To: Design
From: Engineering manager
Subject: Kick-off, driverless assembly vehicle with lifting and turning unit

An integrator of assembly lines needs vehicles that carry heavy housings through a customer's hall while fitters work on them. A crane loads each housing. The vehicle then follows the line, raises the housing and turns it about the vehicle's lengthwise axis. We expect to build 20 a year.

**Housing**
- Up to 1,000 kg. The body is up to 600 mm wide and 800 mm long, reaching 600 mm above and 250 mm below its lugs' undersides.
- Two side lugs, 37 ±0.3 mm thick and 120 mm wide, end 484 mm from the middle. Their holes for 40 mm locating pins are 754 mm apart.
- The centre of mass is 80 to 350 mm above the lugs' undersides, within 50 mm of midway between the holes.

**Handling**
- Lugs no higher than 950 mm for loading, then 450 mm of lift within 30 s.
- Half a turn either way within 25 s, at any height.
- One fitter secures the housing with a hand tool. It stays held, even upside down, if power fails.
- Fitters step onto the vehicle; the step is at most 220 mm high.

**Travel**
- 30 m/min laden, and turning on the spot within a 5 m circle.
- The floor has a guide wire and transponders, and is uneven by up to 5 mm between wheels.
- An eight-hour shift per charge: moving a quarter of the time, with 60 lifts and 60 turns.

**Limits**
- 2,800 mm long, 1,550 mm wide at any turn angle, 1,800 mm high when lowered.
- 1,800 kg empty, for the customer's lift truck.
- Dry indoor hall shared with people; ISO 3691-4 applies.

This is a mid-priced product. Cost matters, but a stopped line costs the customer more. Processes and suppliers are open.

## Design

**1. What the loads ask for**

The housing weighs 9.81 kN. I estimate the lifting head and cradle at 700 kg, so the lift carries 1,700 × 9.81 = 16.7 kN. The centre of mass varies from 80 to 350 mm above the lugs. I put the turning axis 215 mm above them, in the middle of that range. With the sideways error the offset stays under 150 mm: 9,810 × 0.15 = 1,470 Nm. The cradle hangs below the axis and adds roughly 300 Nm.

**2. One tower, with the load between the wheels**

A tower at the rear carries a forked cradle over a low platform. I weighed two other layouts:
- *A tower at each end.* Two 830 mm towers and an 800 mm housing leave 340 mm of the permitted length. A 260 mm neck at each end does not fit.
- *A scissor table below the turning unit.* The cradle's corner swings at 693 mm radius. On a 186 mm deck with a table about 300 mm high when closed, the axis is at 1,179 mm or more and the lugs at 964 mm. The limit is 950 mm.

With one tower the axis is at 1,060 mm and the lugs at 845 mm. The swinging corner passes 177 mm above the mats. The pins stand 948 mm ahead of the tower's front. The castor rollers touch the floor at least 1,195 mm ahead, so no counterweight is needed.

**3. A low step and an uneven floor**

A 250 mm drive wheel cannot fit below a 190 mm platform, so both driven wheels stand under the tower. They steer by speed difference. The nose then swings at about 2.1 m radius, which is the price of this position.

Twin-roller castors, 85 mm across, carry the front. Rollers of 125 mm would raise the step to 230 mm. The castors take up to 88 % of the payload, 882 kg, and an estimated 450 kg of the vehicle; the pair is rated 1,800 kg. They hang on a rocker with ±1.5° of swing, or 7.5 mm at each castor, so all wheels stay loaded.

Each travel motor gives 3.5 × 64 × 0.9 = 200 Nm at its wheel, 3.2 kN for the pair. Rolling takes about 2,550 × 9.81 × 0.02 = 500 N. The wheel overhangs its bearings, so the nearer one carries 137/70, about twice the wheel load. That one is a barrel roller bearing; a ball bearing inboard locates the shaft.

**4. A lift that cannot drop**

A 40 × 10 ball screw hangs from a thrust bearing on the top plate, so the load keeps it in tension. It needs 16,700 × 0.010 / (2π × 0.9) = 30 Nm; the gearmotor gives 7.5 × 10 × 0.8 = 60 Nm. A self-locking trapezoidal screw of the same lead, at 30 % efficiency, would need 89 Nm.

Since a ball screw runs back, two brakes hold it. The load puts 27 Nm on the screw. The motor brake holds 100 Nm through the gearbox, and a second brake on the screw's upper end holds 46 Nm. A bronze safety nut follows the ball nut.

Four size 45 guide blocks, 395 mm apart in height, take the overhang. The payload acts up to 1,293 mm ahead of the screw: 12.7 kNm / 0.395 m / 2 = 16 kN per block. Head and cradle add an estimated 3 kN; the sum is a fraction of such a block's rating. The two 120 × 200 × 8 columns see 11.8 kNm / (2 × 260 cm³) = 23 MPa from the payload. Stiffness sets their size.

**5. Turning without an open gear**

A 716 mm slewing ring has its teeth inside, so the ring and fixture plate cover the mesh. The motor gives 5.1 × 200 × 0.9 = 920 Nm at the pinion. About 430 Nm is needed: 1,770 / (86/19 × 0.9). The 5 Nm brake holds 1,000 Nm there.

The cradle is an 8 mm S355 box weldment. Each arm is 66 × 100 mm and carries at most 5.6 kN, no more than 438 mm from its knee: 40 MPa. Turned on its side, one arm carrying everything would see 93 MPa. The housing's height then adds a couple of 9.81 × 350 / 754 = 4.6 kN per arm, or up to 33 MPa.

**6. Holding a housing upside down**

The hardened pins stand 150 and 115 mm high, so the crane driver finds one hole, then the other. Beside each pin an M20 spindle drives a claw with a 10° wedge over the lug. The wedge absorbs the ±0.3 mm thickness tolerance. The claws stand 38 mm ahead of the pins, so a housing that hangs upside down levers on them. Even 12 kN per claw pushes back with only 12,000 × tan 10° = 2.1 kN, and the thread locks itself. Safety sensors must see both claws shut before the unit turns.

**7. Covers around a moving head**

A fixed tower would need a tall slot for the carriage. Instead the outer shell rises with the head over a fixed casing. The shell stops 33 mm above the fixed foot: 25 mm for a finger and 8 mm of run-out. Soft lips close that gap along the sides. At full lift the shell still overlaps the casing by 12 mm.

**8. Power, cables and protection**

- Two 25.6 V, 100 Ah batteries in series hold 5.1 kWh. Travel takes about 0.9 kWh per shift, lifting 0.2, turning about 0.1 and electronics 1.6.
- Four cables reach the head in a hanging loop 225 mm wide, a bend radius of 8.6 diameters for the thickest.
- The turn is limited to ±180°, so the claw sensors' cables twist along the ring's axis and need no slip ring.
- Three laser scanners, four contact strips, a rear bumper and five stop buttons feed a two-channel safety controller.
- The control panels rise with the head, which puts their two stop buttons at about 1.95 m at full lift; the one on the fixed rear wall stays at 650 mm. A fitter beside a raised housing may reach none of these in time, so two more face up from the fixed hood, one on each side, 590 mm above the floor. They lie 43 mm in from the hood's side and 725 mm behind the rear mat, within reach from the floor and, bending, from that mat.
- An antenna and a reader under the deck follow the guide wire and transponders.

**9. Making 20 a year**

At this volume no part repays a mould or casting pattern.
- *Frames and cradle:* laser- or plasma-cut S355 and sawn tube, welded. Rail seats, ring seats and nut seat are machined after welding, on sub-weldments small enough for a mill.
- *Covers:* 2 and 3 mm DC01, laser-cut and bent.
- *Shafts, cartridges and pins:* turned from C45 or 42CrMo4. The pinion is hobbed and induction-hardened.
- *Clamp cheeks, cores and claws:* plasma-cut blanks, milled all over.
- *Rubber skirts, lips and mats:* cut from sheet.
- *Bought:* gearmotors, wheels, castors, slewing ring, guides, screw, bearings, batteries and electrical devices.

**10. Assembly and service**

1. Weld and machine mast and rocker bay, join them into the chassis, and paint.
2. On stands, fit rocker, castors, guards and the wheel cartridges built on the bench.
3. Fit rails, lift gearbox, ball screw and top plate.
4. Build ring, cradle and turn drive onto the carriage. Hang it by two eyes and bolt it to the guide blocks from the front.
5. Raise the head, shim and shift the top plate until the screw turns freely, then pin it.
6. Fit decks, hood, batteries, mounting plate, cables and fixed covers. Lower the shell over them and close its rear panel last.

Batteries come out through two rear hatches. The raised head bares the screws of a third hatch, before the electrical plate.

**11. Check against the brief**

- Payload 1,000 kg: met by static calculation only. Each turn reverses the load on the cradle's welds; their fatigue has to be worked out before release. Load test to follow.
- Housing body and lugs: met; the arms stand 688 mm apart inside, for a 600 mm body.
- Loading height: met, 845 of 950 mm.
- Lift: met; 450 mm end short of the upper creep zone and take 450 / 23.3 = 19 s of 30.
- Half turn: met, 20 of 25 s.
- Securing by hand: met; a 24 mm spanner turns each spindle 14 times, with about 0.2 × 8,000 × 0.020 = 32 Nm. Holding without power: met by calculation for brakes and thread; each brake is to be tested alone. The strength of claws and guide pins isn't shown and must be calculated.
- Step: met, 190 of 220 mm.
- Speed: met, 36 m/min forward (30 asked); reverse is limited to 18.
- Turning circle: met, 4.2 of 5 m.
- Guide wire and transponders: both sensors are fitted; tracking to be tested.
- Uneven floor: met by the rocker; 5 mm at both axles uses 0.9° of the 1.5°. The guards' clearance is open (see below).
- Shift per charge: to be tested.
- Length 2,510 of 2,800 mm, width 1,386 of 1,550 mm while turning, height 1,585 of 1,800 mm over the lamps: met.
- Empty mass: about 1,550 of 1,800 kg by estimate; to be weighed. Lifting points for the customer's truck aren't in the model yet and must be added.
- Dry hall: met, IP20.
- ISO 3691-4: not yet met, as the front mat has no stop button within reach and the gap under the cradle is too small for a fitter on the mats (see below); the rest is to be tested.
- Cost: not costed.

I see four weak spots, all open. The carriage leans an estimated 1.9 mm toward a hood apron only 5 mm away; the tolerances have yet to be added. The castor guards clear the floor by 16 mm, and by an estimated 2 mm with the laden rocker on its stop. That is less than the floor's 5 mm, so their lower edge and that of the cross member behind them must rise, or the rocker swing less. The third is a need missed: a fitter on the front mat is at least 1.1 m from the hood's stop buttons and may reach none in time. Before release that end needs a button too, on a post that stays clear of the crane's load, the turning housing and the front scanner's view. Its place has to be worked out, and the model doesn't have it. The fourth is the 177 mm under the swinging cradle: ISO 13854 asks for 180 mm for a leg and 500 mm for a body, and the plain rubber mats detect nobody. The front scanner sweeps just above the deck, but it isn't shown that it sees a fitter anywhere there. It must be proven to do so and to bar turning and lowering, or pressure-sensitive mats must take over that task.

design.py (build123d, millimetres) builds the pieces and their assembly, and ends with product, the parts list, where each made piece names the folder of its shop programs. Its other words: bodies: what moves as one, the first standing still; joins: how the copies of a body hold; joints: a tree, each at 0 in the pose drawn; stops: copies that meet at the end of a range; couples: gears, screws, belts and cables; rolls: how it runs on the floor; cables: drawn only; order: each copy with the way it comes from, and how far; show: about six seconds of the product at work; along: threaded on before the wire is fixed; carries: the load of its use; yearly: how many are made in a year; spec: the ratings, loads, sizes and flows of such a product; turn: leaves its place by turning; drives: what moves each axis; tools: tool points with their payload; unit: two parts of one bought reducer or screw. Part 1 of 5:

FILE: design.py
"""Driverless assembly vehicle with a lifting and turning unit. The platform points to -y; y = 0 is the tower's front."""

from math import acos, cos, hypot, pi, radians, sin, tan

from build123d import *


SHEET, THIN, WEB, PLATE, THICK = 3, 2, 8, 20, 30
PITCH = {3: 0.5, 4: 0.7, 5: 0.8, 6: 1, 8: 1.25, 10: 1.5, 12: 1.75, 16: 2, 20: 2.5}
CLEAR = {3: 3.4, 4: 4.5, 5: 5.5, 6: 6.6, 8: 9, 10: 11, 12: 13.5, 16: 17.5}
COUNTERBORE, COUNTERSINK = {8: 15, 10: 18, 12: 20, 16: 26}, 2.24  # ISO 4762 heads; ISO 10642 heads, in diameters
FINGER = 25  # least gap that crushes no finger, ISO 13854
SIDES = (1, -1)  # right, left
UP, DOWN, RIGHT, LEFT, BACK, FORE = (0, 0, 1), (0, 0, -1), (1, 0, 0), (-1, 0, 0), (0, 1, 0), (0, -1, 0)

# Platform
HALF, NOSE_Y, FRAME_TOP = 390, -1570, 180
BEAM_W, BEAM_H, TUBE_R, BEAM_FRONT = 60, 120, 12, -1135
BEAM_IN, BEAM_BOTTOM = HALF - BEAM_W, FRAME_TOP - BEAM_H
NOSE_BOTTOM, NOSE_R = 105, 26
TAB_TOP, TAB_TIP, TAB_BOTTOM = 122, 82, 60  # half widths of the tab that shields the nose scanner, and its lower edge
NOSE_HOLES = [(s * (232 + 16 * k), 158) for s in SIDES for k in range(6)]
BEARER, BEARER_WALL, BEARER_Y = 60, 5, (-800, -340)
DECK_T, DECK_REAR, DECK_SCREW_X = 6, -5, 371  # the screws stand beside the mats
DECK_TOP = FRAME_TOP + DECK_T
FRONT_DECK_Y, REAR_DECK_Y = (-1100, -870), (-750, -420, -60)
MAT, MAT_Y = (724, 340, 4), (-1385, -1000)
STRIP_Z, STRIP_H, STRIP_D = 166, 32, 36
STRIP_LEAD = 10  # a contact strip stands so far proud of the steel below it
NOSE_STRIP, NOSE_STRIP_Y, TOWER_STRIP, TOWER_STRIP_Y, STRIP_INSET = 430, -1320, 550, 285, 90
STRIP_CABLE, GROMMET_HOLE, WIDE_GROMMET_HOLE, PLUG_HOLE = 10, 14, 32, 24
BUMPER, BUMPER_Z, BUMPER_HOLES = (960, 110, 54), 132, 300  # across the tail; it gives 84 before the flare is reached

# Castors on their rocker
CASTOR_X, CASTOR_Y, CASTOR_TOP, CASTOR_HOLES = 285, -1260, 125, 50
ROLLER_D, ROLLER_W, ROLLER_X, CROWN, CASTOR_AXLE, TRAIL = 85, 45, 25, 1.2, 20, 65
ROCKER_Z, ROCKER_HALF, ROCKER_BAY, ROCKER_SWING = 100, 121, 125, 1.5
ROCKER_PIN_D, BUSH_D, STOP_X = 25, 32, 220
BUSH_OVER = 0.05  # ISO 4379: bore E6 and outside s6 are sold so far over size; pressed into H7, the bore closes to H8
END_THREAD, POST_THREAD = 28, 17  # depth of the tapped holes in shaft ends and in cover posts
CROSS_FRONT = CASTOR_Y - ROCKER_BAY - PLATE
GUARD_X, GUARD_Z, GUARD_REAR, TOE_Y = (195, HALF + STRIP_D - STRIP_LEAD - SHEET), (16, 70), -1200, -1295  # the guards clear the floor with the laden rocker on its stop
GUARD_SCREWS = [(x, sum(GUARD_Z) / 2) for x in (228, 368)]
ANTENNA_AT, ANTENNA_TOP, ANTENNA_HOLES = 100, 130, 60  # nose scanner and track antenna hang so far before and behind the cross members

# Base and travel drives
BASE_Z, BASE_HALF, BASE_Y = 24, 442, (13, 817)
BASE_TOP = BASE_Z + PLATE
WHEEL_D, WHEEL_W, WHEEL_Y, WALL_X = 250, 80, 470, 245
AXLE_Z = WHEEL_D / 2
WHEEL_AT = 100  # from the wheel wall's outer face
SPIGOT_D, CARTRIDGE_PCD, CAP_PCD = 100, 130, 95
BEARING_BORE, BEARING_D, BEARING_W, BEARING_AT = 40, 80, 18, (-6, 64)  # inboard a 6208, which locates the shaft; beside the wheel a 20208 to DIN 635-1, packed with grease
WHEEL_KEY, WHEEL_KEY_AT = (12, 8, 56, 5), 130  # DIN 6885: width, height, length, depth in the shaft
GEAR_KEY, GEAR_KEY_AT, GEAR_BORE = (8, 7, 70, 4), -90, 30
BATTERY, BATTERY_X, BATTERY_Y, BATTERY_LUGS, BATTERY_PORTS = (310, 150, 330), 235, 705, (110, 88), (20, -50)

# Mast and lift
STROKE, LEAD = 500, 10
CREEP, RUN_OUT = 20, 8  # the lift slows down so far before each end of its stroke; the buffers stand so far beyond, and the final limits halfway to them
COLUMN_X, COLUMN_W, COLUMN_D, COLUMN_FRONT, COLUMN_TOP = 270, 120, 200, 107, 1310
COLUMN_Y, COLUMN_REAR = COLUMN_FRONT + COLUMN_D / 2, COLUMN_FRONT + COLUMN_D
COLUMN_IN, COLUMN_OUT = COLUMN_X - COLUMN_W / 2, COLUMN_X + COLUMN_W / 2
CAP_HOLES, CAP_PIN, SHIM = (35, 70), 10, 1
MAST_TOP = COLUMN_TOP + PLATE + SHIM
RAIL_W, RAIL_H, RAIL_Z, RAIL_L, RAIL_Y = 45, 38, 162, 1110, 89  # profile rail size 45
RAIL_HOLES = [30 + 105 * k for k in range(11)]
SEAT_W = 80
BLOCK_Y, BLOCK_Z, BLOCK_HOLES, BLOCK_PORT = 29, (270, 665), (50, 40), 58
SCREW_Y, NUT_PILOT, NUT_PCD, NUT_FLANGE = 295, 63, 78, 14  # ball screw 40 x 10, nut to DIN 69051
NUT_L, SAFETY_NUT_L, SAFETY_PCD = 100, 36, 52
LIFT_FEET, LIFT_MOUNT_H = (92, 45), 20
LIFT_Z = BASE_TOP + LIFT_MOUNT_H
LIFT_KEY_Z = LIFT_Z + 81
THRUST_D, THRUST_W, THRUST_FLOOR, THRUST_PCD, THRUST_SPIGOT, THRUST_OUT, THRUST_SEAT, THRUST_CAP_T = 62, 28, 12, 95, 70, 120, 1, 20
THRUST_Z = MAST_TOP + THICK - THRUST_SEAT
SCREW_BRAKE_D, SCREW_BRAKE_H, SCREW_BRAKE_PCD = 150, 55, 132  # spring brake size 12
BRAKE_KEY, BRAKE_KEY_AT, BRAKE_BORE = (8, 7, 25, 4), 18, 25
BUFFER_D, BUFFER_H = 50, 20
CHEEK_X, CHEEK_REAR, SHELF_Z = 135, 355, 660
CHEEK_FOOT, CHEEK_HEEL, CHEEK_STEP, CHEEK_BOLT_Z = (380, 780), 90, 230, (410, 500, 590, 680)
CHEEK_TOP = MAST_TOP - BUFFER_H - STROKE - RUN_OUT
LOW_BUFFER, HIGH_BUFFER = (360, 22), (CHEEK_X + PLATE / 2, 260)
SWITCH_HOLES = 32  # the sensors see the lower or the upper edge of a nut cheek across 5 mm
SWITCH_LEAD, SWITCH_SET = 12, 5  # they answer so far before the edge reaches their middle, and their slots set them so far up or down
HEEL_LEAD = round(SWITCH_LEAD / cos(radians(45)))  # the lower edge is slanted
SWITCH_Z, FINAL_Z = [(CHEEK_FOOT[0] + COLUMN_Y - CHEEK_HEEL + gap - HEEL_LEAD, CHEEK_FOOT[1] + STROKE - gap + SWITCH_LEAD) for gap in (CREEP, -RUN_OUT / 2)]
MAST_WEB_Y, MAST_WEB_T, WEB_CABLE = 125, 6, (161, 110)
TIE_BAR_X, TIE_BAR_Z, TIE_X = (280, 435), 300, (350, 366, 418)

# Tower
TOWER_HALF, TOWER_D, TOWER_TOP, PLINTH_TOP = 455, 830, 1510, 190
SHELL_Z = PLINTH_TOP + FINGER + RUN_OUT  # a soft lip closes the gap
ROOF_UNDER = TOWER_TOP - SHEET
SLOPE_Y, SLOPE, SHOULDER_R = 480, 30, 150
NICHE_FOOT, NICHE_TOP_X, NICHE_D, NICHE_SPLAY = (395, 1185), 315, 267, 57  # the wall leans inward and splays out toward the rear
ROOF_NOSE = 412
NICHE_Z = NICHE_FOOT[1] - SHEET
FLARE, FLARE_TOP, LIP_Z, SKIRT_Z = STRIP_D - STRIP_LEAD, 100, 48, (8, 60)
CASING_GAP, CASING_TOP, REAR_WALL_TOP = 10, 735, 1235  # the fixed casing inside the lifting shell
CASING_HALF = TOWER_HALF - 2 * SHEET - CASING_GAP
POST_Y, POST, POST_WALL, POST_HOLE, POST_Z = (16, 814), 40, 6, 24, (128, 300, 690)
REAR_POST_Z, REAR_POST_TOP = (*POST_Z, 1130), 1160
BACK_PANEL_Z, BACK_SCREW_X, BACK_SCREW_Z, CLINCH_HOLE = 715, 430, (750, 950, 1150), 8.7
# In the fixed rear wall, all but the service hatch below the lowered back panel and within reach at any lift
BATTERY_HATCH, BATTERY_HATCH_Z, SERVICE_HATCH, SERVICE_HATCH_Z, HATCH_LAP = (320, 376), 403, (760, 460), 970, 18
WALL_DEVICES = {"Main switch": (110, 620), "Charging socket": (70, 450)}  # depth and height
WALL_CUT, WALL_FLANGE, WALL_HOLES = 76, 110, 47
REAR_STOP, REAR_SCANNER_Z = (150, 650), 166
ROOF_SCREW_X = (-240, 0, 240)
LAMP_X, LAMP_Y, DOME = (-391, -304, -217), 400, (389, 420)
DEVICE_HOLE = 22.5  # 22 mm panel devices
PANEL, PANEL_CUT, PANEL_SCREWS = (240, 304), (190, 260), (104, 142)
STOP_AT, SELECTOR_AT, LEDS_AT = (-50, 102), (50, 88), ((-50, 5), (50, -5))  # from the control panel's middle, rearward and upward
BUTTONS_AT = [(u, v) for v in (-112, -76) for u in (-50, 50)]  # raise, lower, turn left, turn right
LID_HALF, LID_FROM, LID_TO, LID_DEPTH, LID_OPEN = 400, 3, 225, 28, 140
HINGE_S, HINGE_N, HINGE_X, HINGE_HOLES = 48, 7, 370, (15, 20)
FAN_AT, FAN, FAN_CUT, FAN_HOLES, LOCK_AT = (265, 88), 145, 124, 67, 172

# Front hood
HOOD = [(-305, 232), (-305, 275), (-140, 550), (DECK_REAR, 550)]
APRON_TOP, CARRIAGE_TONGUE = 715, (320, 170)  # they keep the front closed at full lift
APRON_GAP = 5  # room for the carriage, which leans toward the apron under load
HOOD_SCREW_Y, HOOD_SCREW_Z = (-260, -50), 156
HOOD_STOP = (350, -105)  # a stop button on each side that stays within reach when the head is up
BOX_HALF, BOX = 128, [(-372, 226), (-372, 325), (-335, 390), (-238, 390)]
SCANNER_Y, SCANNER_Z, SCANNER_HOLES, BRACKET_SCREW = -247, 192, ((-35, 315), (35, 315)), (300, -275)
NAME_PLATE, NAME_AT = (164, 56, 1), (95, 250)

# Carriage and slewing ring
AXIS_Z, CARRIAGE_HALF, CARRIAGE_Z = 1060, 392, FRAME_TOP + BUFFER_H + RUN_OUT
RING_D, RING_H, RING_SEAT, RING_STEP, RING_PCD, RING_BOLTS = 716, 46, 2, 10, 680, 36
TRACK_D, INNER_PCD, INNER_BOLTS, PILOT_D, SPIGOT_PLAY = 631, 580, 16, 550, 0.13
MODULE, RING_TEETH, PINION_TEETH, BACKLASH = 6, 86, 19, 0.25
PINION_Z = AXIS_Z + MODULE * (RING_TEETH - PINION_TEETH) / 2
PINION_FACE, PINION_L, PINION_BORE, PINION_RECESS = 44, 79, 50, WEB  # for a shaft end of 50 x 70
PINION_KEY, PINION_KEY_AT, PINION_HUB, PINION_WASHER = (14, 9, 63, 5.5), 35, 80, 66  # two keys, opposite
ROOT_FILLET = ((0, 0.39), (0.04, 0.27), (0.15, 0.18), (0.35, 0.09), (0.67, 0.02), (1, 0))  # as the hob leaves it: height up to the base circle, spread in modules
FLANGE_PCD, FLANGE_SPIGOT = 165, 130  # IEC flange FF165
RIB_X, RIB_REAR, RIB_TOP = 350, 150, 1100
BOSS_T, COVER_POSTS = 6, ((120, 800), (70, 1040))  # as the shell is lowered, its finger lips pass every post, and each boss meets only its own
COVER_POST_L = TOWER_HALF - SHEET - BOSS_T - RIB_X - PLATE
EYE_X, HOSE_NIPPLES = 120, (60, 500)  # threads for two lifting eyes; nipples whose hoses lead to the ring's teeth and the ball nut
BRACKET_T = 5
LOOP_X, LOOP_Z, LOOP_BEND_Z, LOOP_Y = 405, 980, 660, (RIB_REAR + BRACKET_T, 380)  # the hanging cable loop to the lifting head bends at 8.6 diameters
LOOP_CABLES, GRIP, GRIP_AT, GRIP_HOLES = ((-16, 13), (-3, 7), (8, 10), (18, 5)), (54, 32, 60), 20, 15  # each cable's place across its clamp, and diameter
HEAD_BOX, HEAD_BOX_AT = (160, 50, 35), (150, 1445)

# Cradle and clamps
DISC_D = 636
DISC_SEAT = RING_SEAT - RING_H - RING_STEP
DISC_BACK = DISC_SEAT + RING_SEAT
DISC_FRONT = DISC_BACK - THICK
ROOT_HALF, ROOT_TOP, ROOT_BOTTOM = 211, 1160, 880
FORK_Y, FORK_HALF, FORK_KNEE, FORK_R = -350, 213, -560, 80
ARM_IN, ARM_OUT, ARM_BOTTOM, ARM_TOP = 344, 410, 725, 825
FORK_BACK, ARM_X = FORK_Y + WEB, (ARM_IN + ARM_OUT) / 2
END_Y, END_Z, PAD_T = (-1010, -870), (717, 835), 10
PIN_Y, PIN_D, PIN_H, PIN_TIP = -948, 40, (150, 115), 16
PIN_SHANK, PIN_SHANK_L, PIN_FILLET = 48, 44, 1.5  # the seat pad holds the shank down in the arm's end
PAD_SCREW_Y = (PIN_Y - 45, PIN_Y + 45)
SEAT_Z = END_Z[1] + PAD_T
FRONT_CHEEK_T, CORE_T, REAR_CHEEK_T = 38, 48, 28
CLAW_Y = END_Y[0] + CORE_T / 2
CLAMP_OUT, POST_X, CORE_FLOOR, SPINDLE_Z = 602, (564, 584), 742, 768
CLAW_TRAVEL, CLAW_BACK, GUIDE_X, GUIDE_Z, GUIDE_D = 35, 523, (424, 469), 812, 16
LUG_T, LUG_X = 37, 484  # the workpiece's lugs are machined 37 +-0.3 thick and end at this x
CLAW_SENSOR, ARM_CABLE_Y = (422, 785), -820  # it sees the claw's toe once the nose is 23 over the lug
END_SCREW_Z, CROSS_SCREW_Z, DOWELS = (745, 785), (733, 759), ((360, 812), (394, 812))
CHEEK_SCREWS = ((460, 730), (535, 730))
SPINDLE_TIP, SPINDLE_M, SPINDLE_ROOM, JOURNAL = 495, 20, 21, 16
HEAD_AF, HEAD_L, HEAD_PIN, DOWEL_D, SLIDE_PLAY = 24, 18, 6, 10, 0.2
HEAD_PLAY = 0.3  # between the spindle's head and the core

# Electrical mounting plate
PANEL_Y, MOUNT_HALF, MOUNT_Z, MOUNT_POST_Z = COLUMN_REAR + COVER_POST_L, 360, (620, 1300), (700, 1240)
MOUNT_T = 4
MOUNT_FACE = PANEL_Y + MOUNT_T
GEAR = {  # width, height, depth, and where each copy sits (x, z)
    "Inverter": (70, 180, 150, [(-200, 750), (-110, 750), (-20, 750), (70, 750)]),
    "Contactor": (60, 80, 80, [(150, 750), (220, 750)]),
    "Precharge unit": (110, 50, 50, [(185, 880)]),
    "Braking resistor": (50, 180, 90, [(-325, 750)]),
    "Fuse block": (50, 110, 60, [(325, 750)]),
    "Converter": (100, 110, 100, [(-280, 1020)]),
    "Vehicle controller": (200, 110, 70, [(-110, 1020)]),
    "Safety controller": (160, 110, 100, [(85, 1020)]),
    "Circuit breaker": (90, 80, 70, [(-180, 1220)]),
    "Radio": (80, 90, 40, [(-40, 1220)]),
    "Terminal strip": (140, 50, 50, [(160, 1220)]),
}
STRIP_ROWS = {1: 12, -1: 12, 2: 38}  # from a device's edge to its upper and its lower socket strip, and to an inverter's minus strip
BOARD, BOARD_AT, STANDOFF, STANDOFF_D = (170, 110, 1.6), (265, 1020), 12, 4.2
BOARD_HOLES = [(x, s * 50) for x in (-80, 0, 80) for s in SIDES]
BOARD_TERMINALS = {"supply": (60, 48), "channels": (-23, 48), "motor brakes": (-43, -48), "screw brake": (17, -48), "feedback": (55, -48)}


# ---------------------------------------------------------------- sketch and feature helpers

def outline(*corners):
    """A closed sketch through corners (x, y), or (x, y, radius) where they are rounded."""
    if sum(a[0] * b[1] - a[1] * b[0] for a, b in zip(corners, corners[1:] + corners[:1])) < 0:
        corners = corners[::-1]
    with BuildSketch() as sketch:
        Polygon(*[c[:2] for c in corners], align=None)
        for c in corners:
            if len(c) > 2:
                fillet(sketch.vertices().sort_by_distance((c[0], c[1], 0))[0], c[2])
    return sketch.sketch


def oblong(x0, x1, y0, y1, r=0):
    return outline(*[(x, y, r) if r else (x, y) for x, y in ((x0, y0), (x1, y0), (x1, y1), (x0, y1))])


def annulus(outer, inner):
    with BuildSketch() as sketch:
        Circle(outer / 2)
        Circle(inner / 2, mode=Mode.SUBTRACT)
    return sketch.sketch


def both_halves(*corners):
    """Corners of an outline that is symmetric about x = 0, from those of its right half."""
    return (*corners, *[(-c[0], *c[1:]) for c in corners[::-1]])


def beside(path, t):
    """The polyline that runs t to the left of path."""
    ways = [(Vector(*b[:2]) - Vector(*a[:2])).normalized() for a, b in zip(path, path[1:])]
    normals = [Vector(-w.Y, w.X) for w in ways]
    pairs = zip(path, normals[:1] + normals, normals + normals[-1:])
    return [tuple(Vector(*p[:2]) + (m + n) * (t / (1 + m.dot(n))))[:2] for p, m, n in pairs]


def folded(path, t):
    """Section of a sheet that lies to the left of path; a corner's third number is its inside radius, else one thickness."""
    other = beside(path, t)
    near, far = [path[0]], [other[0]]
    for a, b, c, o in zip(path, path[1:], path[2:], other[1:]):
        r = b[2] if len(b) > 2 else t
        turns_left = (b[0] - a[0]) * (c[1] - b[1]) > (b[1] - a[1]) * (c[0] - b[0])
        near.append((*b[:2], r + t * turns_left))
        far.append((*o, r + t * (not turns_left)))
    return outline(*near, path[-1], other[-1], *far[::-1])


def slant(a, b):
    """The plane through the line from a to b (y, z) and along x; its y runs from a to b."""
    return Plane((0, *a[:2]), x_dir=RIGHT, z_dir=(0, a[1] - b[1], b[0] - a[0]))


def circle_of(count, d, start=0):
    return [(d / 2 * cos(radians(start + 360 * k / count)), d / 2 * sin(radians(start + 360 * k / count))) for k in range(count)]


def four(u, v):
    return [(s * u, t * v) for s in SIDES for t in SIDES]


def at(point, way, x_dir=None):
    """The place at point whose z axis is way."""
    return Location(Plane(point, x_dir=x_dir, z_dir=way))


def block(x0, x1, y0, y1, z0, z1, r=0, mode=Mode.ADD):
    extrude(Plane.XY.offset(z0) * oblong(x0, x1, y0, y1, r), z1 - z0, mode=mode)


def rods(points, way, d, length, mode=Mode.ADD):
    with Locations(*[at(p, way) for p in points]):
        Cylinder(d / 2, length, align=(Align.CENTER, Align.CENTER, Align.MIN), mode=mode)


def holes(points, way, d, depth):
    rods(points, way, d, depth, Mode.SUBTRACT)


def blind_threads(points, way, m, depth):
    """Tapped holes, drilled three pitches deeper than their threads."""
    holes(points, way, m, depth)
    holes(points, way, m - PITCH[m], depth + 3 * PITCH[m])


def counterbores(points, way, m, depth):
    """Through holes for ISO 4762 screws, with room for their heads."""
    holes(points, way, CLEAR[m], depth)
    holes(points, way, COUNTERBORE[m], m + 1)


def countersinks(points, m, depth):
    """Through holes from above for ISO 10642 screws."""
    with Locations(*points):
        CounterSinkHole(CLEAR[m] / 2, COUNTERSINK * m / 2, depth, 90)


def turn(*profile, mode=Mode.ADD):
    """Revolves corners (radius, z) about z."""
    revolve(Plane.XZ * outline(*profile), Axis.Z, mode=mode)


def sleeve(bore, d, z0, z1, edge=0.5):
    """Profile of a plain ring with its edges broken."""
    a, b = bore / 2, d / 2
    return [(a + edge, z0), (b - edge, z0), (b, z0 + edge), (b, z1 - edge), (b - edge, z1), (a + edge, z1), (a, z1 - edge), (a, z0 + edge)]


def key_seat(key, d, z, side=1):
    """A closed keyway on the +x or the -x side of a shaft along z."""
    width, height, length, depth = key
    with BuildSketch(Plane.YZ.offset(side * (d / 2 - depth))) as seat:
        with Locations((0, z)):
            SlotOverall(length, width, rotation=90)
    extrude(seat.sketch, side * height, mode=Mode.SUBTRACT)


def keyway_floor(key, d):
    return d / 2 - key[3] + key[1] + 0.3


def keyed_bore(key, d, z0, z1):
    """A bore along z with its keyway on the +x side."""
    holes([(0, 0, z0)], UP, d, z1 - z0)
    block(0, keyway_floor(key, d), -key[0] / 2, key[0] / 2, z0, z1, mode=Mode.SUBTRACT)


def gear(teeth, root, tip, play):
    """Involute teeth of 20 degrees, the first on +x; play thins each tooth."""
    pitch = MODULE * teeth / 2
    base = pitch * cos(radians(20))
    involute = lambda r: tan(acos(min(base / r, 1))) - acos(min(base / r, 1))
    half = lambda r: (pi * MODULE / 2 - play) / (2 * pitch) + involute(pitch) - involute(r)
    spot = lambda r, a: (r * cos(a), r * sin(a))
    start = max(root, base)
    foot = half(start) + (root < base) * ROOT_FILLET[0][1] * MODULE / root
    radii = [start + (tip - start) * f for f in (0, 0.08, 0.25, 0.5, 0.75, 1)]
    with BuildSketch() as wheel:
        with BuildLine():
            for k in range(teeth):
                a, b = 2 * pi * k / teeth, 2 * pi * (k + 1) / teeth
                for s in SIDES:
                    flank = [spot(r, a + s * half(r)) for r in radii]
                    if root < base:
                        Spline(*flank)
                        Spline(*[spot(root + f * (base - root), a + s * (half(base) + spread * MODULE / root)) for f, spread in ROOT_FILLET])
                    else:
                        ThreePointArc(flank[0], flank[3], flank[-1])
                ThreePointArc(spot(tip, a - half(tip)), spot(tip, a), spot(tip, a + half(tip)))
                ThreePointArc(spot(root, a + foot), spot(root, (a + b) / 2), spot(root, b - foot))
        make_face()
    return wheel.sketch


def handed(part, side):
    """The right-hand piece, or its mirror image for the left."""
    return part if side > 0 else mirror(part, Plane.YZ)


# ---------------------------------------------------------------- chassis weldment

LIFT_FOOT_HOLES = [(x, SCREW_Y + y) for x, y in four(*LIFT_FEET)]
BATTERY_HOLES = [(s * BATTERY_X + x, BATTERY_Y + y) for s in SIDES for x, y in four(*BATTERY_LUGS)]


def make_base_plate():
    with BuildPart() as p:
        notch = [(BASE_HALF, WHEEL_Y - 108), (336, WHEEL_Y - 108, 10), (336, WHEEL_Y + 108, 10), (BASE_HALF, WHEEL_Y + 108)]
        extrude(outline(*both_halves((BASE_HALF, BASE_Y[0]), *notch, (BASE_HALF, BASE_Y[1]))), PLATE)
        holes([(x, y, 0) for x, y in LIFT_FOOT_HOLES], UP, 10, PLATE)
        holes([(x, y, 0) for x, y in BATTERY_HOLES], UP, 8, PLATE)
    return p.part


def make_side_beam(side=1):
    with BuildPart() as p:
        with BuildSketch(Plane.XZ.offset(-COLUMN_REAR)):
            RectangleRounded(BEAM_W, BEAM_H, TUBE_R)
            RectangleRounded(BEAM_W - 2 * WEB, BEAM_H - 2 * WEB, TUBE_R - WEB, mode=Mode.SUBTRACT)
        extrude(amount=COLUMN_REAR - BEAM_FRONT)
        middle = HALF - BEAM_W / 2
        holes([(DECK_SCREW_X - middle, y, BEAM_H / 2) for y in FRONT_DECK_Y + REAR_DECK_Y], DOWN, 6, WEB)
        holes([(LOW_BUFFER[0] - middle, LOW_BUFFER[1], BEAM_H / 2)], DOWN, 8, WEB)
        holes([(BEAM_W / 2, y, HOOD_SCREW_Z - FRAME_TOP + BEAM_H / 2) for y in HOOD_SCREW_Y], LEFT, 6, WEB)
    return handed(p.part, side)


def make_deck_bearer():
    with BuildPart() as p:
        with BuildSketch(Plane.YZ):
            RectangleRounded(BEARER, BEARER, 2 * BEARER_WALL)
            RectangleRounded(BEARER - 2 * BEARER_WALL, BEARER - 2 * BEARER_WALL, BEARER_WALL, mode=Mode.SUBTRACT)
        extrude(amount=BEAM_IN, both=True)
        holes([(s * ANTENNA_HOLES, 0, -BEARER / 2) for s in SIDES], UP, 5, BEARER_WALL)
    return p.part


def make_rear_cross_member():
    with BuildPart() as p:
        extrude(Plane.XZ * oblong(-BEAM_IN, BEAM_IN, BEAM_BOTTOM, FRAME_TOP), PLATE)
        holes([(0, 0, ROCKER_Z)], FORE, ROCKER_PIN_D, PLATE)
    return p.part


CROSS_CABLE = (CASTOR_X, STRIP_Z)


def make_front_cross_member():
    with BuildPart() as p:
        inside = HALF - WEB
        extrude(Plane.XZ * outline(*both_halves((inside, FRAME_TOP), (inside, GUARD_Z[0], 5), (202, GUARD_Z[0], 5), (202, 70, 15))), PLATE)
        holes([(0, 0, ROCKER_Z)], FORE, ROCKER_PIN_D, PLATE)
        holes([(s * x, 0, z) for s in SIDES for x, z in GUARD_SCREWS], FORE, 8, PLATE)
        holes([(CROSS_CABLE[0], 0, CROSS_CABLE[1])], FORE, GROMMET_HOLE, PLATE)
        blind_threads([(s * DECK_SCREW_X, -PLATE / 2, FRAME_TOP) for s in SIDES], DOWN, 6, 14)
    return p.part


NOSE_STRIP_HOLES = [NOSE_STRIP_Y + s * (NOSE_STRIP / 2 - STRIP_INSET) for s in SIDES]


def make_nose_frame():
    with BuildPart() as p:
        leg = BEAM_FRONT - NOSE_Y
        extrude(Plane.XY.offset(NOSE_BOTTOM) * folded([(-HALF, leg), (-HALF, 0, NOSE_R), (HALF, 0, NOSE_R), (HALF, leg)], WEB), FRAME_TOP - NOSE_BOTTOM)
        extrude(Plane.XZ * outline(*both_halves((TAB_TOP, NOSE_BOTTOM), (TAB_TIP, TAB_BOTTOM, 25))), -WEB)
        holes([(x, 0, z) for x, z in NOSE_HOLES], BACK, 8, WEB)
        holes([(-HALF, y - NOSE_Y, STRIP_Z) for y in NOSE_STRIP_HOLES], RIGHT, CLEAR[6], 2 * HALF)
        holes([(-HALF, NOSE_STRIP_Y - NOSE_Y, STRIP_Z)], RIGHT, STRIP_CABLE, 2 * HALF)
    return p.part


STOP_Z = round(CASTOR_TOP + PLATE + STOP_X * tan(radians(ROCKER_SWING)), 1)


def make_stop_bar():  # ends the rocker's swing
    with BuildPart() as p:
        extrude(Plane.YZ * oblong(-ROCKER_BAY, ROCKER_BAY, 0, PLATE), PLATE / 2, both=True)
    return p.part


def make_antenna_bracket():  # carries the nose scanner or the track antenna
    with BuildPart() as p:
        extrude(oblong(-90, 90, NOSE_Y + WEB - CROSS_FRONT + ANTENNA_AT, ANTENNA_AT), DECK_T)
        holes([(s * ANTENNA_HOLES, 0, 0) for s in SIDES], UP, CLEAR[6], DECK_T)
    return p.part


def make_toe_flare():
    with BuildPart() as p:
        out = GUARD_X[1] - HALF
        extrude(Plane.XZ * folded([(0, 140), (0, 111), (out, 111 - out), (out, 52)], SHEET), 90, both=True)
    return p.part


def make_column():
    with BuildPart() as p:
        with BuildSketch(Plane.XY.offset(BASE_TOP)):
            RectangleRounded(COLUMN_W, COLUMN_D, TUBE_R)
            RectangleRounded(COLUMN_W - 2 * WEB, COLUMN_D - 2 * WEB, TUBE_R - WEB, mode=Mode.SUBTRACT)
        extrude(amount=COLUMN_TOP - BASE_TOP)
        holes([(-COLUMN_W / 2, s * SWITCH_HOLES, z) for s in SIDES for z in SWITCH_Z + FINAL_Z], RIGHT, 5, WEB)
    return p.part


def make_column_cap():  # its seam is ground flush under the upper final limit
    with BuildPart() as p:
        extrude(oblong(-COLUMN_W / 2, COLUMN_W / 2, -COLUMN_D / 2, COLUMN_D / 2, TUBE_R), PLATE)
        holes([(x, y, 0) for x, y in four(*CAP_HOLES)], UP, 12, PLATE)
        holes([(0, CAP_HOLES[1], 0)], UP, CAP_PIN, PLATE)
        holes([(0, 0, 0)], UP, 30, PLATE)
    return p.part


def make_cap_shim():  # chosen in thickness to set the top plate square to the rails
    with BuildPart() as p:
        extrude(oblong(-COLUMN_W / 2, COLUMN_W / 2, -COLUMN_D / 2, COLUMN_D / 2, TUBE_R), SHIM)
        holes([(x, y, 0) for x, y in (*four(*CAP_HOLES), (0, CAP_HOLES[1]))], UP, CLEAR[12], SHIM)
    return p.part


SEAT_T, SEAT_ENDS = COLUMN_FRONT - RAIL_Y, (-5, RAIL_L + 5)


def make_rail_seat():  # the rail lies against its shoulder
    with BuildPart() as p:
        extrude(oblong(*SEAT_ENDS, -SEAT_W / 2, SEAT_W / 2), PLATE)
        block(*SEAT_ENDS, -RAIL_W / 2, SEAT_W / 2, SEAT_T, PLATE, mode=Mode.SUBTRACT)
        holes([(x, 0, 0) for x in RAIL_HOLES], UP, 12, SEAT_T)
    return p.part


def make_mast_web():
    with BuildPart() as p:
        slot = [(CHEEK_X + PLATE + 7, 720), (CHEEK_X + PLATE + 7, 395, 10), (CHEEK_X - 7, 395, 10), (CHEEK_X - 7, 720, 5)]
        extrude(Plane.XZ * outline(*both_halves((COLUMN_IN, BASE_TOP), (COLUMN_IN, 720), *slot)), -MAST_WEB_T)
        holes([(s * WEB_CABLE[0], 0, WEB_CABLE[1]) for s in SIDES], BACK, WIDE_GROMMET_HOLE, MAST_WEB_T)
    return p.part


CARTRIDGE_HOLES = circle_of(4, CARTRIDGE_PCD, 45)


def make_wheel_wall():
    with BuildPart() as p:
        front, foot = COLUMN_REAR - WHEEL_Y, BASE_TOP - AXLE_Z
        arch = [(-80, foot), (-68, foot + 12, 10), (56, foot + 12, 10), (68, foot)]  # keeps the seams away from the bore
        extrude(outline((front, foot), *arch, (115, foot), (115, 75, 30), (front + 30, 290, 10), (front, 290)), PLATE)
        holes([(0, 0, 0)], UP, SPIGOT_D, PLATE)
        holes([(x, y, 0) for x, y in CARTRIDGE_HOLES], UP, CLEAR[10], PLATE)
    return p.part


def make_post(top, screws):
    with BuildPart() as p:
        angle = outline((0, 0), (POST, 0), (POST, POST_WALL), (POST_WALL, POST_WALL), (POST_WALL, POST), (0, POST))
        extrude(Plane.XY.offset(BASE_TOP) * angle, top - BASE_TOP)
        holes([(POST_HOLE, 0, z) for z in screws], BACK, 6, POST_WALL)
        holes([(0, POST_HOLE, z) for z in screws], RIGHT, 6, POST_WALL)
    return p.part


def make_corner_post():
    return make_post(CASING_TOP, POST_Z)


def make_rear_post():
    return make_post(REAR_POST_TOP, REAR_POST_Z)


COVER_POST = [(0, 0), (11.5, 0), (12.5, 1), (12.5, COVER_POST_L - 1), (11.5, COVER_POST_L), (0, COVER_POST_L)]


def make_cover_post():  # carries the shell or the mounting plate
    with BuildPart() as p:
        turn(*COVER_POST)
        blind_threads([(0, 0, COVER_POST_L)], DOWN, 8, POST_THREAD)
    return p.part


def make_cover_boss():  # welded inside the shell, where it lies on a post
    with BuildPart() as p:
        extrude(annulus(30, CLEAR[8]), BOSS_T)
    return p.part


def make_tie_bar():  # the cables that pass a drive wheel are tied to it
    with BuildPart() as p:
        extrude(Plane.XZ * oblong(*TIE_BAR_X, -15, 15, 5), BRACKET_T / 2, both=True)
        holes([(x + s * 8, -BRACKET_T / 2, 0) for x, s in ((TIE_X[0], -1), *[(x, 1) for x in TIE_X], (TIE_X[2], -1))], BACK, 7, BRACKET_T)
    return p.part


def make_fixed_loop_bracket():  # from the column's outer side to the clamp
    with BuildPart() as p:
        out = COLUMN_OUT - LOOP_X
        extrude(folded([(GRIP[0] / 2, 0), (out, 0), (out, COLUMN_Y + 50 - LOOP_Y[1])], BRACKET_T), GRIP[2] / 2, both=True)
        holes([(0, 0, s * GRIP_HOLES) for s in SIDES], FORE, CLEAR[5], BRACKET_T)
    return p.part


def make_moving_loop_bracket():
    with BuildPart() as p:
        w, h, root = GRIP[0] / 2, GRIP[2] / 2, RIB_X - LOOP_X
        extrude(Plane.XZ * outline((root, -h), (w, -h, 5), (w, h, 5), (root, h)), -BRACKET_T)
        holes([(0, 0, s * GRIP_HOLES) for s in SIDES], BACK, CLEAR[5], BRACKET_T)
    return p.part


# ---------------------------------------------------------------- platform

FRONT_DECK_SCREWS = [(s * DECK_SCREW_X, y) for s in SIDES for y in (*FRONT_DECK_Y, CROSS_FRONT + PLATE / 2)]
REAR_DECK_SCREWS = [(s * DECK_SCREW_X, y) for s in SIDES for y in REAR_DECK_Y]
SCANNER_CABLE = (0, -190)


def make_front_deck():
    with BuildPart() as p:
        extrude(outline(*both_halves((HALF, NOSE_Y, NOSE_R + WEB), (HALF, BEARER_Y[0] - 0.5))), DECK_T)
        countersinks([(x, y, DECK_T) for x, y in FRONT_DECK_SCREWS], 6, DECK_T)
    return p.part


def make_rear_deck():
    with BuildPart() as p:
        extrude(oblong(-HALF, HALF, BEARER_Y[0] + 0.5, DECK_REAR), DECK_T)
        countersinks([(x, y, DECK_T) for x, y in REAR_DECK_SCREWS], 6, DECK_T)
        holes([(s * BRACKET_SCREW[0], BRACKET_SCREW[1], 0) for s in SIDES], UP, 6, DECK_T)
        holes([(*SCANNER_CABLE, 0)], UP, WIDE_GROMMET_HOLE, DECK_T)
    return p.part


def make_mat():
    with BuildPart() as p:
        extrude(oblong(-MAT[0] / 2, MAT[0] / 2, -MAT[1] / 2, MAT[1] / 2, 10), MAT[2])
    return p.part


CASTOR_SCREWS = [(s * CASTOR_X + x, y) for s in SIDES for x, y in four(CASTOR_HOLES, CASTOR_HOLES)]


def make_rocker():
    with BuildPart() as p:
        tip = CASTOR_X + 68
        extrude(outline(*both_halves((70, -ROCKER_HALF), (STOP_X, -70), (tip, -70, 10), (tip, 70, 10), (STOP_X, 70), (70, ROCKER_HALF))), PLATE)
        holes([(x, y, 0) for x, y in CASTOR_SCREWS], UP, CLEAR[10], PLATE)
    return p.part


def make_rocker_lug():
    with BuildPart() as p:
        extrude(outline(*both_halves((55, CASTOR_TOP - ROCKER_Z), (28, -30, 15))), PLATE)
        holes([(0, 0, 0)], UP, BUSH_D, PLATE)
    return p.part


ROCKER_PIN_L = 2 * (ROCKER_BAY + PLATE) - 0.2
ROCKER_PIN = [(0, -8), (17, -8), (18, -7), (18, 0), (12.48, 0), (12.48, ROCKER_PIN_L - 1), (11.48, ROCKER_PIN_L), (0, ROCKER_PIN_L)]


def make_rocker_pin():
    with BuildPart() as p:
        turn(*ROCKER_PIN)
        blind_threads([(0, 0, ROCKER_PIN_L)], DOWN, 12, END_THREAD)
    return p.part


WASHER_T = 6
END_WASHER, GUARD_WASHER = sleeve(CLEAR[12], 50, 0, WASHER_T), sleeve(CLEAR[8], 50, 0, WASHER_T)
PLINTH_SPACER = sleeve(CLEAR[6], 20, 0, CASING_GAP)


def make_turned(profile):
    with BuildPart() as p:
        turn(*profile)
    return p.part


def make_end_washer():
    return make_turned(END_WASHER)


def make_pinion_washer():
    with BuildPart() as p:
        rods([(0, 0, 0)], UP, PINION_WASHER, PINION_RECESS)
        countersinks([(0, 0, PINION_RECESS)], 12, PINION_RECESS)
    return p.part


def make_guard_washer():
    return make_turned(GUARD_WASHER)


def make_plinth_spacer():
    return make_turned(PLINTH_SPACER)


def make_castor_guard(side=1):
    with BuildPart() as p:
        path = [(GUARD_X[0], -SHEET), (GUARD_X[1], -SHEET), (GUARD_X[1], GUARD_REAR - CROSS_FRONT)]
        extrude(Plane.XY.offset(GUARD_Z[0]) * folded(path, SHEET), GUARD_Z[1] - GUARD_Z[0])
        holes([(x, 0, z) for x, z in GUARD_SCREWS], FORE, CLEAR[8], SHEET)
        with BuildSketch(Plane.XZ):
            with Locations(*[(x, sum(GUARD_Z) / 2) for x in (272, 296, 320, 344, 386)]):
                SlotOverall(40, 6, rotation=90)
        extrude(amount=SHEET, mode=Mode.SUBTRACT)
    return handed(p.part, side)


# ---------------------------------------------------------------- wheel cartridges and thrust bearing

BEARINGS_END = BEARING_AT[1] + BEARING_W
BARREL_END, CAP_END = BEARINGS_END + 4, BEARINGS_END + 13
CAP_SCREWS = circle_of(4, CAP_PCD)
CARTRIDGE = [(36, -10), (49, -10), (49.98, -9), (49.98, 0), (79, 0), (80, 1), (80, 14), (79, 15), (55, 15), (55, BARREL_END - 1), (54, BARREL_END),
             (41, BARREL_END), (BEARING_D / 2, BARREL_END - 1), (BEARING_D / 2, BEARING_AT[0]), (36, BEARING_AT[0])]
BEARING_CAP = [(31, BEARINGS_END), (39.47, BEARINGS_END), (39.97, BEARINGS_END + 0.5), (39.97, BARREL_END), (55, BARREL_END), (55, CAP_END - 1), (54, CAP_END),
               (34.5, CAP_END), (34, CAP_END - 0.5), (34, CAP_END - 8), (31, CAP_END - 8)]
INNER_SPACER = sleeve(BEARING_BORE + 0.2, 50, BEARING_AT[0] + BEARING_W, BEARING_AT[1])
OUTER_SPACER = sleeve(72, BEARING_D - 0.2, BEARING_AT[0] + BEARING_W, BEARING_AT[1])
SHAFT_START, SHAFT_END, HUB_END = -150, WHEEL_AT + 61, WHEEL_AT + 62
SHAFT_THREAD, SHAFT_RELIEF = (35, 1.5, -20, -9), (32.6, -9, -5)  # for lock nut KM7: size, pitch, from, to; its relief
WHEEL_SHAFT = [(0, SHAFT_START), (13.99, SHAFT_START), (14.99, SHAFT_START + 1), (14.99, -20), (16.4, -20), (17.5, -18.9), (17.5, -5), (19.5, -5), (20.005, -4.5),
               (20.005, BEARINGS_END), (24.5, BEARINGS_END), (25, BEARINGS_END + 0.5), (25, WHEEL_AT - 1.5), (24.2, WHEEL_AT), (19.99, WHEEL_AT),
               (19.99, SHAFT_END - 1), (18.99, SHAFT_END), (0, SHAFT_END)]


def relief(d, z0, z1):
    turn((d / 2, z0), (d, z0), (d, z1), (d / 2, z1), mode=Mode.SUBTRACT)


def make_cartridge():
    with BuildPart() as p:
        turn(*CARTRIDGE)
        holes([(x, y, 0) for x, y in CARTRIDGE_HOLES], UP, CLEAR[10], 15)
        blind_threads([(x, y, BARREL_END) for x, y in CAP_SCREWS], DOWN, 6, 14)
    return p.part


def make_bearing_cap():
    with BuildPart() as p:
        turn(*BEARING_CAP)
        holes([(x, y, BARREL_END) for x, y in CAP_SCREWS], UP, CLEAR[6], CAP_END - BARREL_END)
    return p.part


def make_inner_spacer():
    return make_turned(INNER_SPACER)


def make_outer_spacer():
    return make_turned(OUTER_SPACER)


def make_wheel_shaft():
    with BuildPart() as p:
        turn(*WHEEL_SHAFT)
        relief(*SHAFT_RELIEF)
        blind_threads([(0, 0, SHAFT_END)], DOWN, 12, END_THREAD)
        key_seat(WHEEL_KEY, BEARING_BORE, WHEEL_KEY_AT)
        key_seat(GEAR_KEY, GEAR_BORE, GEAR_KEY_AT)
    return p.part


THRUST_TOP = THRUST_FLOOR + THRUST_W
THRUST_SCREWS = circle_of(4, THRUST_PCD, 45)
THRUST_HOUSING = [(26, -5), (34.2, -5), (34.98, -4.2), (34.98, 0), (59, 0), (THRUST_OUT / 2, 1), (THRUST_OUT / 2, THRUST_TOP - 1), (59, THRUST_TOP), (32, THRUST_TOP),
                  (THRUST_D / 2, THRUST_TOP - 1), (THRUST_D / 2, THRUST_FLOOR), (26, THRUST_FLOOR)]
THRUST_CAP = [(27, 0), (THRUST_OUT / 2 + 0.03, 0), (THRUST_OUT / 2 + 0.03, -3.5), (60.5, -4), (74.5, -4), (SCREW_BRAKE_D / 2, -3.5),
              (SCREW_BRAKE_D / 2, THRUST_CAP_T - 1), (74, THRUST_CAP_T), (27, THRUST_CAP_T)]
SCREW_BRAKE_HOLES = circle_of(3, SCREW_BRAKE_PCD, 30)
TOP_PLATE_SCREWS = [(s * COLUMN_X + x, COLUMN_Y + y) for s in SIDES for x, y in four(*CAP_HOLES)]
TOP_PLATE_PINS = [(s * COLUMN_X, COLUMN_Y + CAP_HOLES[1]) for s in SIDES]  # drilled through plate and cap once the screw is in line with the raised nut


def make_top_plate():
    with BuildPart() as p:
        notch = [(128, 222, 20), (128, COLUMN_FRONT, 10)]  # the turn gearmotor rises through it
        extrude(outline(*both_halves(*notch, (COLUMN_OUT, COLUMN_FRONT, TUBE_R), (COLUMN_OUT, COLUMN_REAR, TUBE_R), (150, 385, 30))), THICK)
        holes([(0, SCREW_Y, 0)], UP, THRUST_SPIGOT, THICK)
        holes([(x, y, 0) for x, y in TOP_PLATE_SCREWS], UP, CLEAR[12], THICK)
        holes([(x, y, 0) for x, y in TOP_PLATE_PINS], UP, CAP_PIN, THICK)
        holes([(0, SCREW_Y, THICK)], DOWN, THRUST_OUT + 2, THRUST_SEAT)
        blind_threads([(x, SCREW_Y + y, THICK - THRUST_SEAT) for x, y in THRUST_SCREWS], DOWN, 8, 21)
        blind_threads([(s * HIGH_BUFFER[0], HIGH_BUFFER[1], 0) for s in SIDES], UP, 8, 14)
    return p.part


def make_thrust_housing():
    with BuildPart() as p:
        turn(*THRUST_HOUSING)
        holes([(x, y, 0) for x, y in THRUST_SCREWS], UP, CLEAR[8], THRUST_TOP)
    return p.part


def make_thrust_cap():  # its rim centres it on the housing, and it carries the screw brake
    with BuildPart() as p:
        turn(*THRUST_CAP)
        counterbores([(x, y, THRUST_CAP_T) for x, y in THRUST_SCREWS], DOWN, 8, THRUST_CAP_T)
        holes([(x, y, THRUST_CAP_T) for x, y in SCREW_BRAKE_HOLES], DOWN, 6, THRUST_CAP_T + 4)
    return p.part


# ---------------------------------------------------------------- fixed covers

POST_HOLE_Y, POST_HOLE_X = (POST_Y[0] + POST_HOLE, POST_Y[1] - POST_HOLE), CASING_HALF - POST_HOLE
TOWER_STRIP_HOLES = [s * (TOWER_STRIP / 2 - STRIP_INSET) for s in SIDES]


def make_casing_side():
    with BuildPart() as p:
        extrude(Plane.YZ * oblong(*BASE_Y, BASE_TOP, CASING_TOP, 3), SHEET)
        holes([(0, y, z) for y in POST_HOLE_Y for z in POST_Z], RIGHT, CLEAR[6], SHEET)
        holes([(0, TOWER_STRIP_Y, STRIP_Z)], RIGHT, GROMMET_HOLE, SHEET)
    return p.part


def hatch_holes(size, across, up):
    """Round an opening of size, about its middle: so many screws across and up."""
    u, v = [(side + HATCH_LAP) / 2 for side in size]
    rows = [(size[0] * 0.4 * (2 * k / (across - 1) - 1), s * v) for s in SIDES for k in range(across)]
    return rows + [(s * u, size[1] * ((k + 0.5) / up - 0.5)) for s in SIDES for k in range(up)]


BATTERY_HATCH_HOLES, SERVICE_HATCH_HOLES = hatch_holes(BATTERY_HATCH, 3, 0), hatch_holes(SERVICE_HATCH, 3, 2)
HATCH_SCREWS = [(s * BATTERY_X + x, BATTERY_HATCH_Z + z) for s in SIDES for x, z in BATTERY_HATCH_HOLES] + [(x, SERVICE_HATCH_Z + z) for x, z in SERVICE_HATCH_HOLES]
WALL_SCREWS = [(x, height + z) for depth, height in WALL_DEVICES.values() for x, z in four(WALL_HOLES, WALL_HOLES)]
REAR_SCANNER_HOLES, SCANNER_PLUG = [(x, z - SCANNER_Z + REAR_SCANNER_Z) for x, z in SCANNER_HOLES], 84  # the plug's height on a scanner


def make_casing_back():
    openings = [((s * BATTERY_X, BATTERY_HATCH_Z), BATTERY_HATCH) for s in SIDES] + [((0, SERVICE_HATCH_Z), SERVICE_HATCH)]
    with BuildPart() as p:
        with BuildSketch(Plane.XZ):
            add(oblong(-CASING_HALF + 0.5, CASING_HALF - 0.5, BASE_TOP, REAR_WALL_TOP, 3))
            for middle, size in openings + [((0, height), (WALL_CUT, WALL_CUT)) for depth, height in WALL_DEVICES.values()]:
                with Locations(middle):
                    RectangleRounded(*size, 5, mode=Mode.SUBTRACT)
        extrude(amount=-SHEET)
        holes([(x, 0, z) for x, z in [(s * POST_HOLE_X, z) for s in SIDES for z in REAR_POST_Z] + REAR_SCANNER_HOLES], BACK, CLEAR[6], SHEET)
        holes([(x, 0, z) for x, z in HATCH_SCREWS + WALL_SCREWS], BACK, 5, SHEET)
        holes([(0, 0, BUMPER_Z)], BACK, GROMMET_HOLE, SHEET)
        holes([(0, 0, REAR_SCANNER_Z + SCANNER_PLUG)], BACK, PLUG_HOLE, SHEET)
        holes([(REAR_STOP[0], 0, REAR_STOP[1])], BACK, DEVICE_HOLE, SHEET)
    return p.part


def make_battery_hatch():  # a battery comes out through it, and the hand releases of the brakes are reached
    with BuildPart() as p:
        with BuildSketch(Plane.XZ):
            RectangleRounded(BATTERY_HATCH[0] + 10, BATTERY_HATCH[1] + 2 * HATCH_LAP, 6)
            with Locations((0, 90)):
                with GridLocations(140, 22, 2, 6):
                    SlotOverall(120, 8, mode=Mode.SUBTRACT)  # air inlet
        extrude(amount=-THIN)
        holes([(x, 0, z) for x, z in BATTERY_HATCH_HOLES], BACK, CLEAR[5], THIN)
    return p.part


def make_service_hatch():  # before the mounting plate; the back panel bares it as the head rises
    with BuildPart() as p:
        with BuildSketch(Plane.XZ):
            RectangleRounded(*[side + 2 * HATCH_LAP for side in SERVICE_HATCH], 6)
        extrude(amount=-THIN)
        holes([(x, 0, z) for x, z in SERVICE_HATCH_HOLES], BACK, CLEAR[5], THIN)
    return p.part

def make_plinth(x0, x1, mitres, screws=(), strip=None):
    """A length of the flared foot, along x and facing -y. mitres: the ends (-1, 1) that meet a neighbour;
    strip: where the middle of its contact strip lies (x, z), and how far from that its screws."""
    path = [(0, PLINTH_TOP), (0, FLARE_TOP), (-FLARE, FLARE_TOP - FLARE), (-FLARE, LIP_Z)]
    over, run = FLARE - 4, hypot(FLARE, FLARE)
    with BuildPart() as p:
        start, end = x0 - over * (-1 in mitres), x1 + over * (1 in mitres)
        extrude(Plane.YZ.offset(start) * folded(path, SHEET), end - start)
        for s in mitres:
            x = x1 if s > 0 else x0
            corner = outline((x - s * SHEET, -200), (x - s * SHEET, 2), (x + s * over, run - 3), (x + s * 2 * over, run - 3), (x + s * 2 * over, -200))
            extrude(slant(path[1], path[2]) * corner, 200, both=True, mode=Mode.SUBTRACT)
        if screws:
            holes([(x, 0, POST_Z[0]) for x in screws], BACK, CLEAR[6], SHEET)
            x, z, apart = strip
            holes([(x + s * apart, 0, z) for s in SIDES], BACK, CLEAR[6], SHEET)
            holes([(x, 0, z)], BACK, STRIP_CABLE, SHEET)
    return p.part


def make_side_plinth(side=1):
    return handed(make_plinth(0, TOWER_D, SIDES, POST_HOLE_Y, (TOWER_STRIP_Y, STRIP_Z, TOWER_STRIP_HOLES[0])), side)


def make_back_plinth():
    return make_plinth(-TOWER_HALF + 0.5, TOWER_HALF - 0.5, SIDES, (POST_HOLE_X, -POST_HOLE_X), (0, BUMPER_Z, BUMPER_HOLES))


def make_front_plinth(side=1):
    return handed(make_plinth(HALF + 1, TOWER_HALF, (1,)), side)


SKIRT_OUT = FLARE - SHEET


def make_skirt(length):
    with BuildPart() as p:
        extrude(Plane.XZ * oblong(-length / 2, length / 2, *SKIRT_Z), -SHEET)
    return p.part


FRONT_SKIRT_L = TOWER_HALF + SKIRT_OUT - HALF - 2


def make_side_skirt():
    return make_skirt(TOWER_D + 2 * (SKIRT_OUT - SHEET) - 1)


def make_back_skirt():
    return make_skirt(2 * (TOWER_HALF + SKIRT_OUT) - 2)


def make_front_skirt():
    return make_skirt(FRONT_SKIRT_L)


def make_finger_lip():  # hangs inside the shell's lower edge
    with BuildPart() as p:
        extrude(Plane.XZ * oblong(6 - TOWER_D / 2, TOWER_D / 2 - 6, PLINTH_TOP + 3, SHELL_Z + 30), -SHEET)
    return p.part


HOOD_SLOPE = slant(HOOD[1], HOOD[2])


def make_hood():
    with BuildPart() as p:
        apron = [(-APRON_GAP - SHEET, z) for z in (APRON_TOP, HOOD[3][1])]
        extrude(Plane.YZ * folded([*apron, *HOOD[2::-1]], SHEET), HALF, both=True)
        extrude(HOOD_SLOPE * oblong(-BOX_HALF + 6, BOX_HALF - 6, -80, 122, 8), 60, both=True, mode=Mode.SUBTRACT)
        holes([(0, 0, AXIS_Z - RUN_OUT)], FORE, RING_D + 2 * FINGER, 20)  # clears the lowered ring by a finger
        holes([(s * HOOD_STOP[0], HOOD_STOP[1], HOOD[2][1]) for s in SIDES], DOWN, DEVICE_HOLE, SHEET)
    return p.part


def make_hood_side():
    with BuildPart() as p:
        foot = HOOD_SCREW_Z - 14
        extrude(Plane.YZ * outline((HOOD[0][0], foot, 5), (*HOOD[1], 2 * SHEET), (*HOOD[2], 2 * SHEET), HOOD[3], (HOOD[3][0], foot, 5)), SHEET)
        holes([(0, y, HOOD_SCREW_Z) for y in HOOD_SCREW_Y], RIGHT, CLEAR[6], SHEET)
        extrude(Plane.YZ * oblong(-235, -85, 218, 234, 4), SHEET, mode=Mode.SUBTRACT)
    return p.part


WINDOW, WINDOW_PLANE = (164, 24), slant(BOX[1], BOX[2]).shift_origin(slant(BOX[1], BOX[2]).from_local_coords((0, 38, 0)))  # over the scanner's display


def make_scanner_box():
    with BuildPart() as p:
        extrude(Plane.YZ * folded(BOX[::-1], SHEET), BOX_HALF, both=True)
        extrude(WINDOW_PLANE * oblong(-WINDOW[0] / 2, WINDOW[0] / 2, -WINDOW[1] / 2, WINDOW[1] / 2, 5), -SHEET, mode=Mode.SUBTRACT)
    return p.part


def make_scanner_window():
    with BuildPart() as p:
        extrude(oblong(-WINDOW[0] / 2 - 10, WINDOW[0] / 2 + 10, -WINDOW[1] / 2 - 8, WINDOW[1] / 2 + 8, 5), THIN)
    return p.part


def make_scanner_box_side():
    with BuildPart() as p:
        extrude(Plane.YZ * outline(BOX[0], (*BOX[1], 2 * SHEET), (*BOX[2], 2 * SHEET), (BOX[3][0] + 2, BOX[3][1]), HOOD[1], (HOOD[0][0], BOX[0][1])), SHEET)
    return p.part


def make_scanner_bracket():  # matt black behind the scanning slot
    with BuildPart() as p:
        extrude(Plane.YZ * folded([(-55, 0), (SHEET, 0), (SHEET, 74)], SHEET), HALF - 5, both=True)
        extrude(Plane.XZ * outline(*both_halves((80, 74), (55, 155, 10))), -SHEET)
        holes([(s * BRACKET_SCREW[0], BRACKET_SCREW[1] - SCANNER_Y, 0) for s in SIDES], UP, CLEAR[6], SHEET)
        holes([(x, 0, z - DECK_TOP) for x, z in SCANNER_HOLES], BACK, CLEAR[6], SHEET)
        holes([(0, 0, SCANNER_Z + SCANNER_PLUG - DECK_TOP)], BACK, PLUG_HOLE, SHEET)
    return p.part


def make_name_plate():
    with BuildPart() as p:
        extrude(oblong(-NAME_PLATE[0] / 2, NAME_PLATE[0] / 2, -NAME_PLATE[1] / 2, NAME_PLATE[1] / 2, 4), NAME_PLATE[2])
    return p.part


GEAR_SCREWS = [(x, z + s * (h / 2 + 9)) for w, h, d, places in GEAR.values() for x, z in places for s in SIDES]
BOARD_SCREWS = [(BOARD_AT[0] + x, BOARD_AT[1] + z) for x, z in BOARD_HOLES]
MOUNT_SCREWS = [(s * COLUMN_X, z) for s in SIDES for z in MOUNT_POST_Z]


def make_mounting_plate():
    with BuildPart() as p:
        extrude(Plane.XZ * oblong(-MOUNT_HALF, MOUNT_HALF, *MOUNT_Z, 10), -MOUNT_T)
        holes([(x, 0, z) for x, z in MOUNT_SCREWS], BACK, CLEAR[8], MOUNT_T)
        holes([(x, 0, z) for x, z in GEAR_SCREWS], BACK, 4, MOUNT_T)
        holes([(x, 0, z) for x, z in BOARD_SCREWS], BACK, STANDOFF_D, MOUNT_T)
    return p.part


def make_relay_board():
    with BuildPart() as p:
        extrude(oblong(-BOARD[0] / 2, BOARD[0] / 2, -BOARD[1] / 2, BOARD[1] / 2), BOARD[2])
        holes([(x, y, 0) for x, y in BOARD_HOLES], UP, 3.2, BOARD[2])
    return p.part


# ---------------------------------------------------------------- carriage

RING_SCREWS, INNER_SCREWS = circle_of(RING_BOLTS, RING_PCD), circle_of(INNER_BOLTS, INNER_PCD)
FLANGE_SCREWS = circle_of(4, FLANGE_PCD, 45)
BLOCKS = [(s * COLUMN_X, z) for s in SIDES for z in BLOCK_Z]
BLOCK_SCREWS = [(x + u, z + v) for x, z in BLOCKS for u, v in four(*BLOCK_HOLES)]
BLOCK_SEAT, CHEEK_SEAT, SEAT_INSIDE, ACCESS_HOLE = (126, 120, 10), (PLATE + 10, CHEEK_FOOT[1] - CHEEK_FOOT[0] + 24, 10), 630, 25
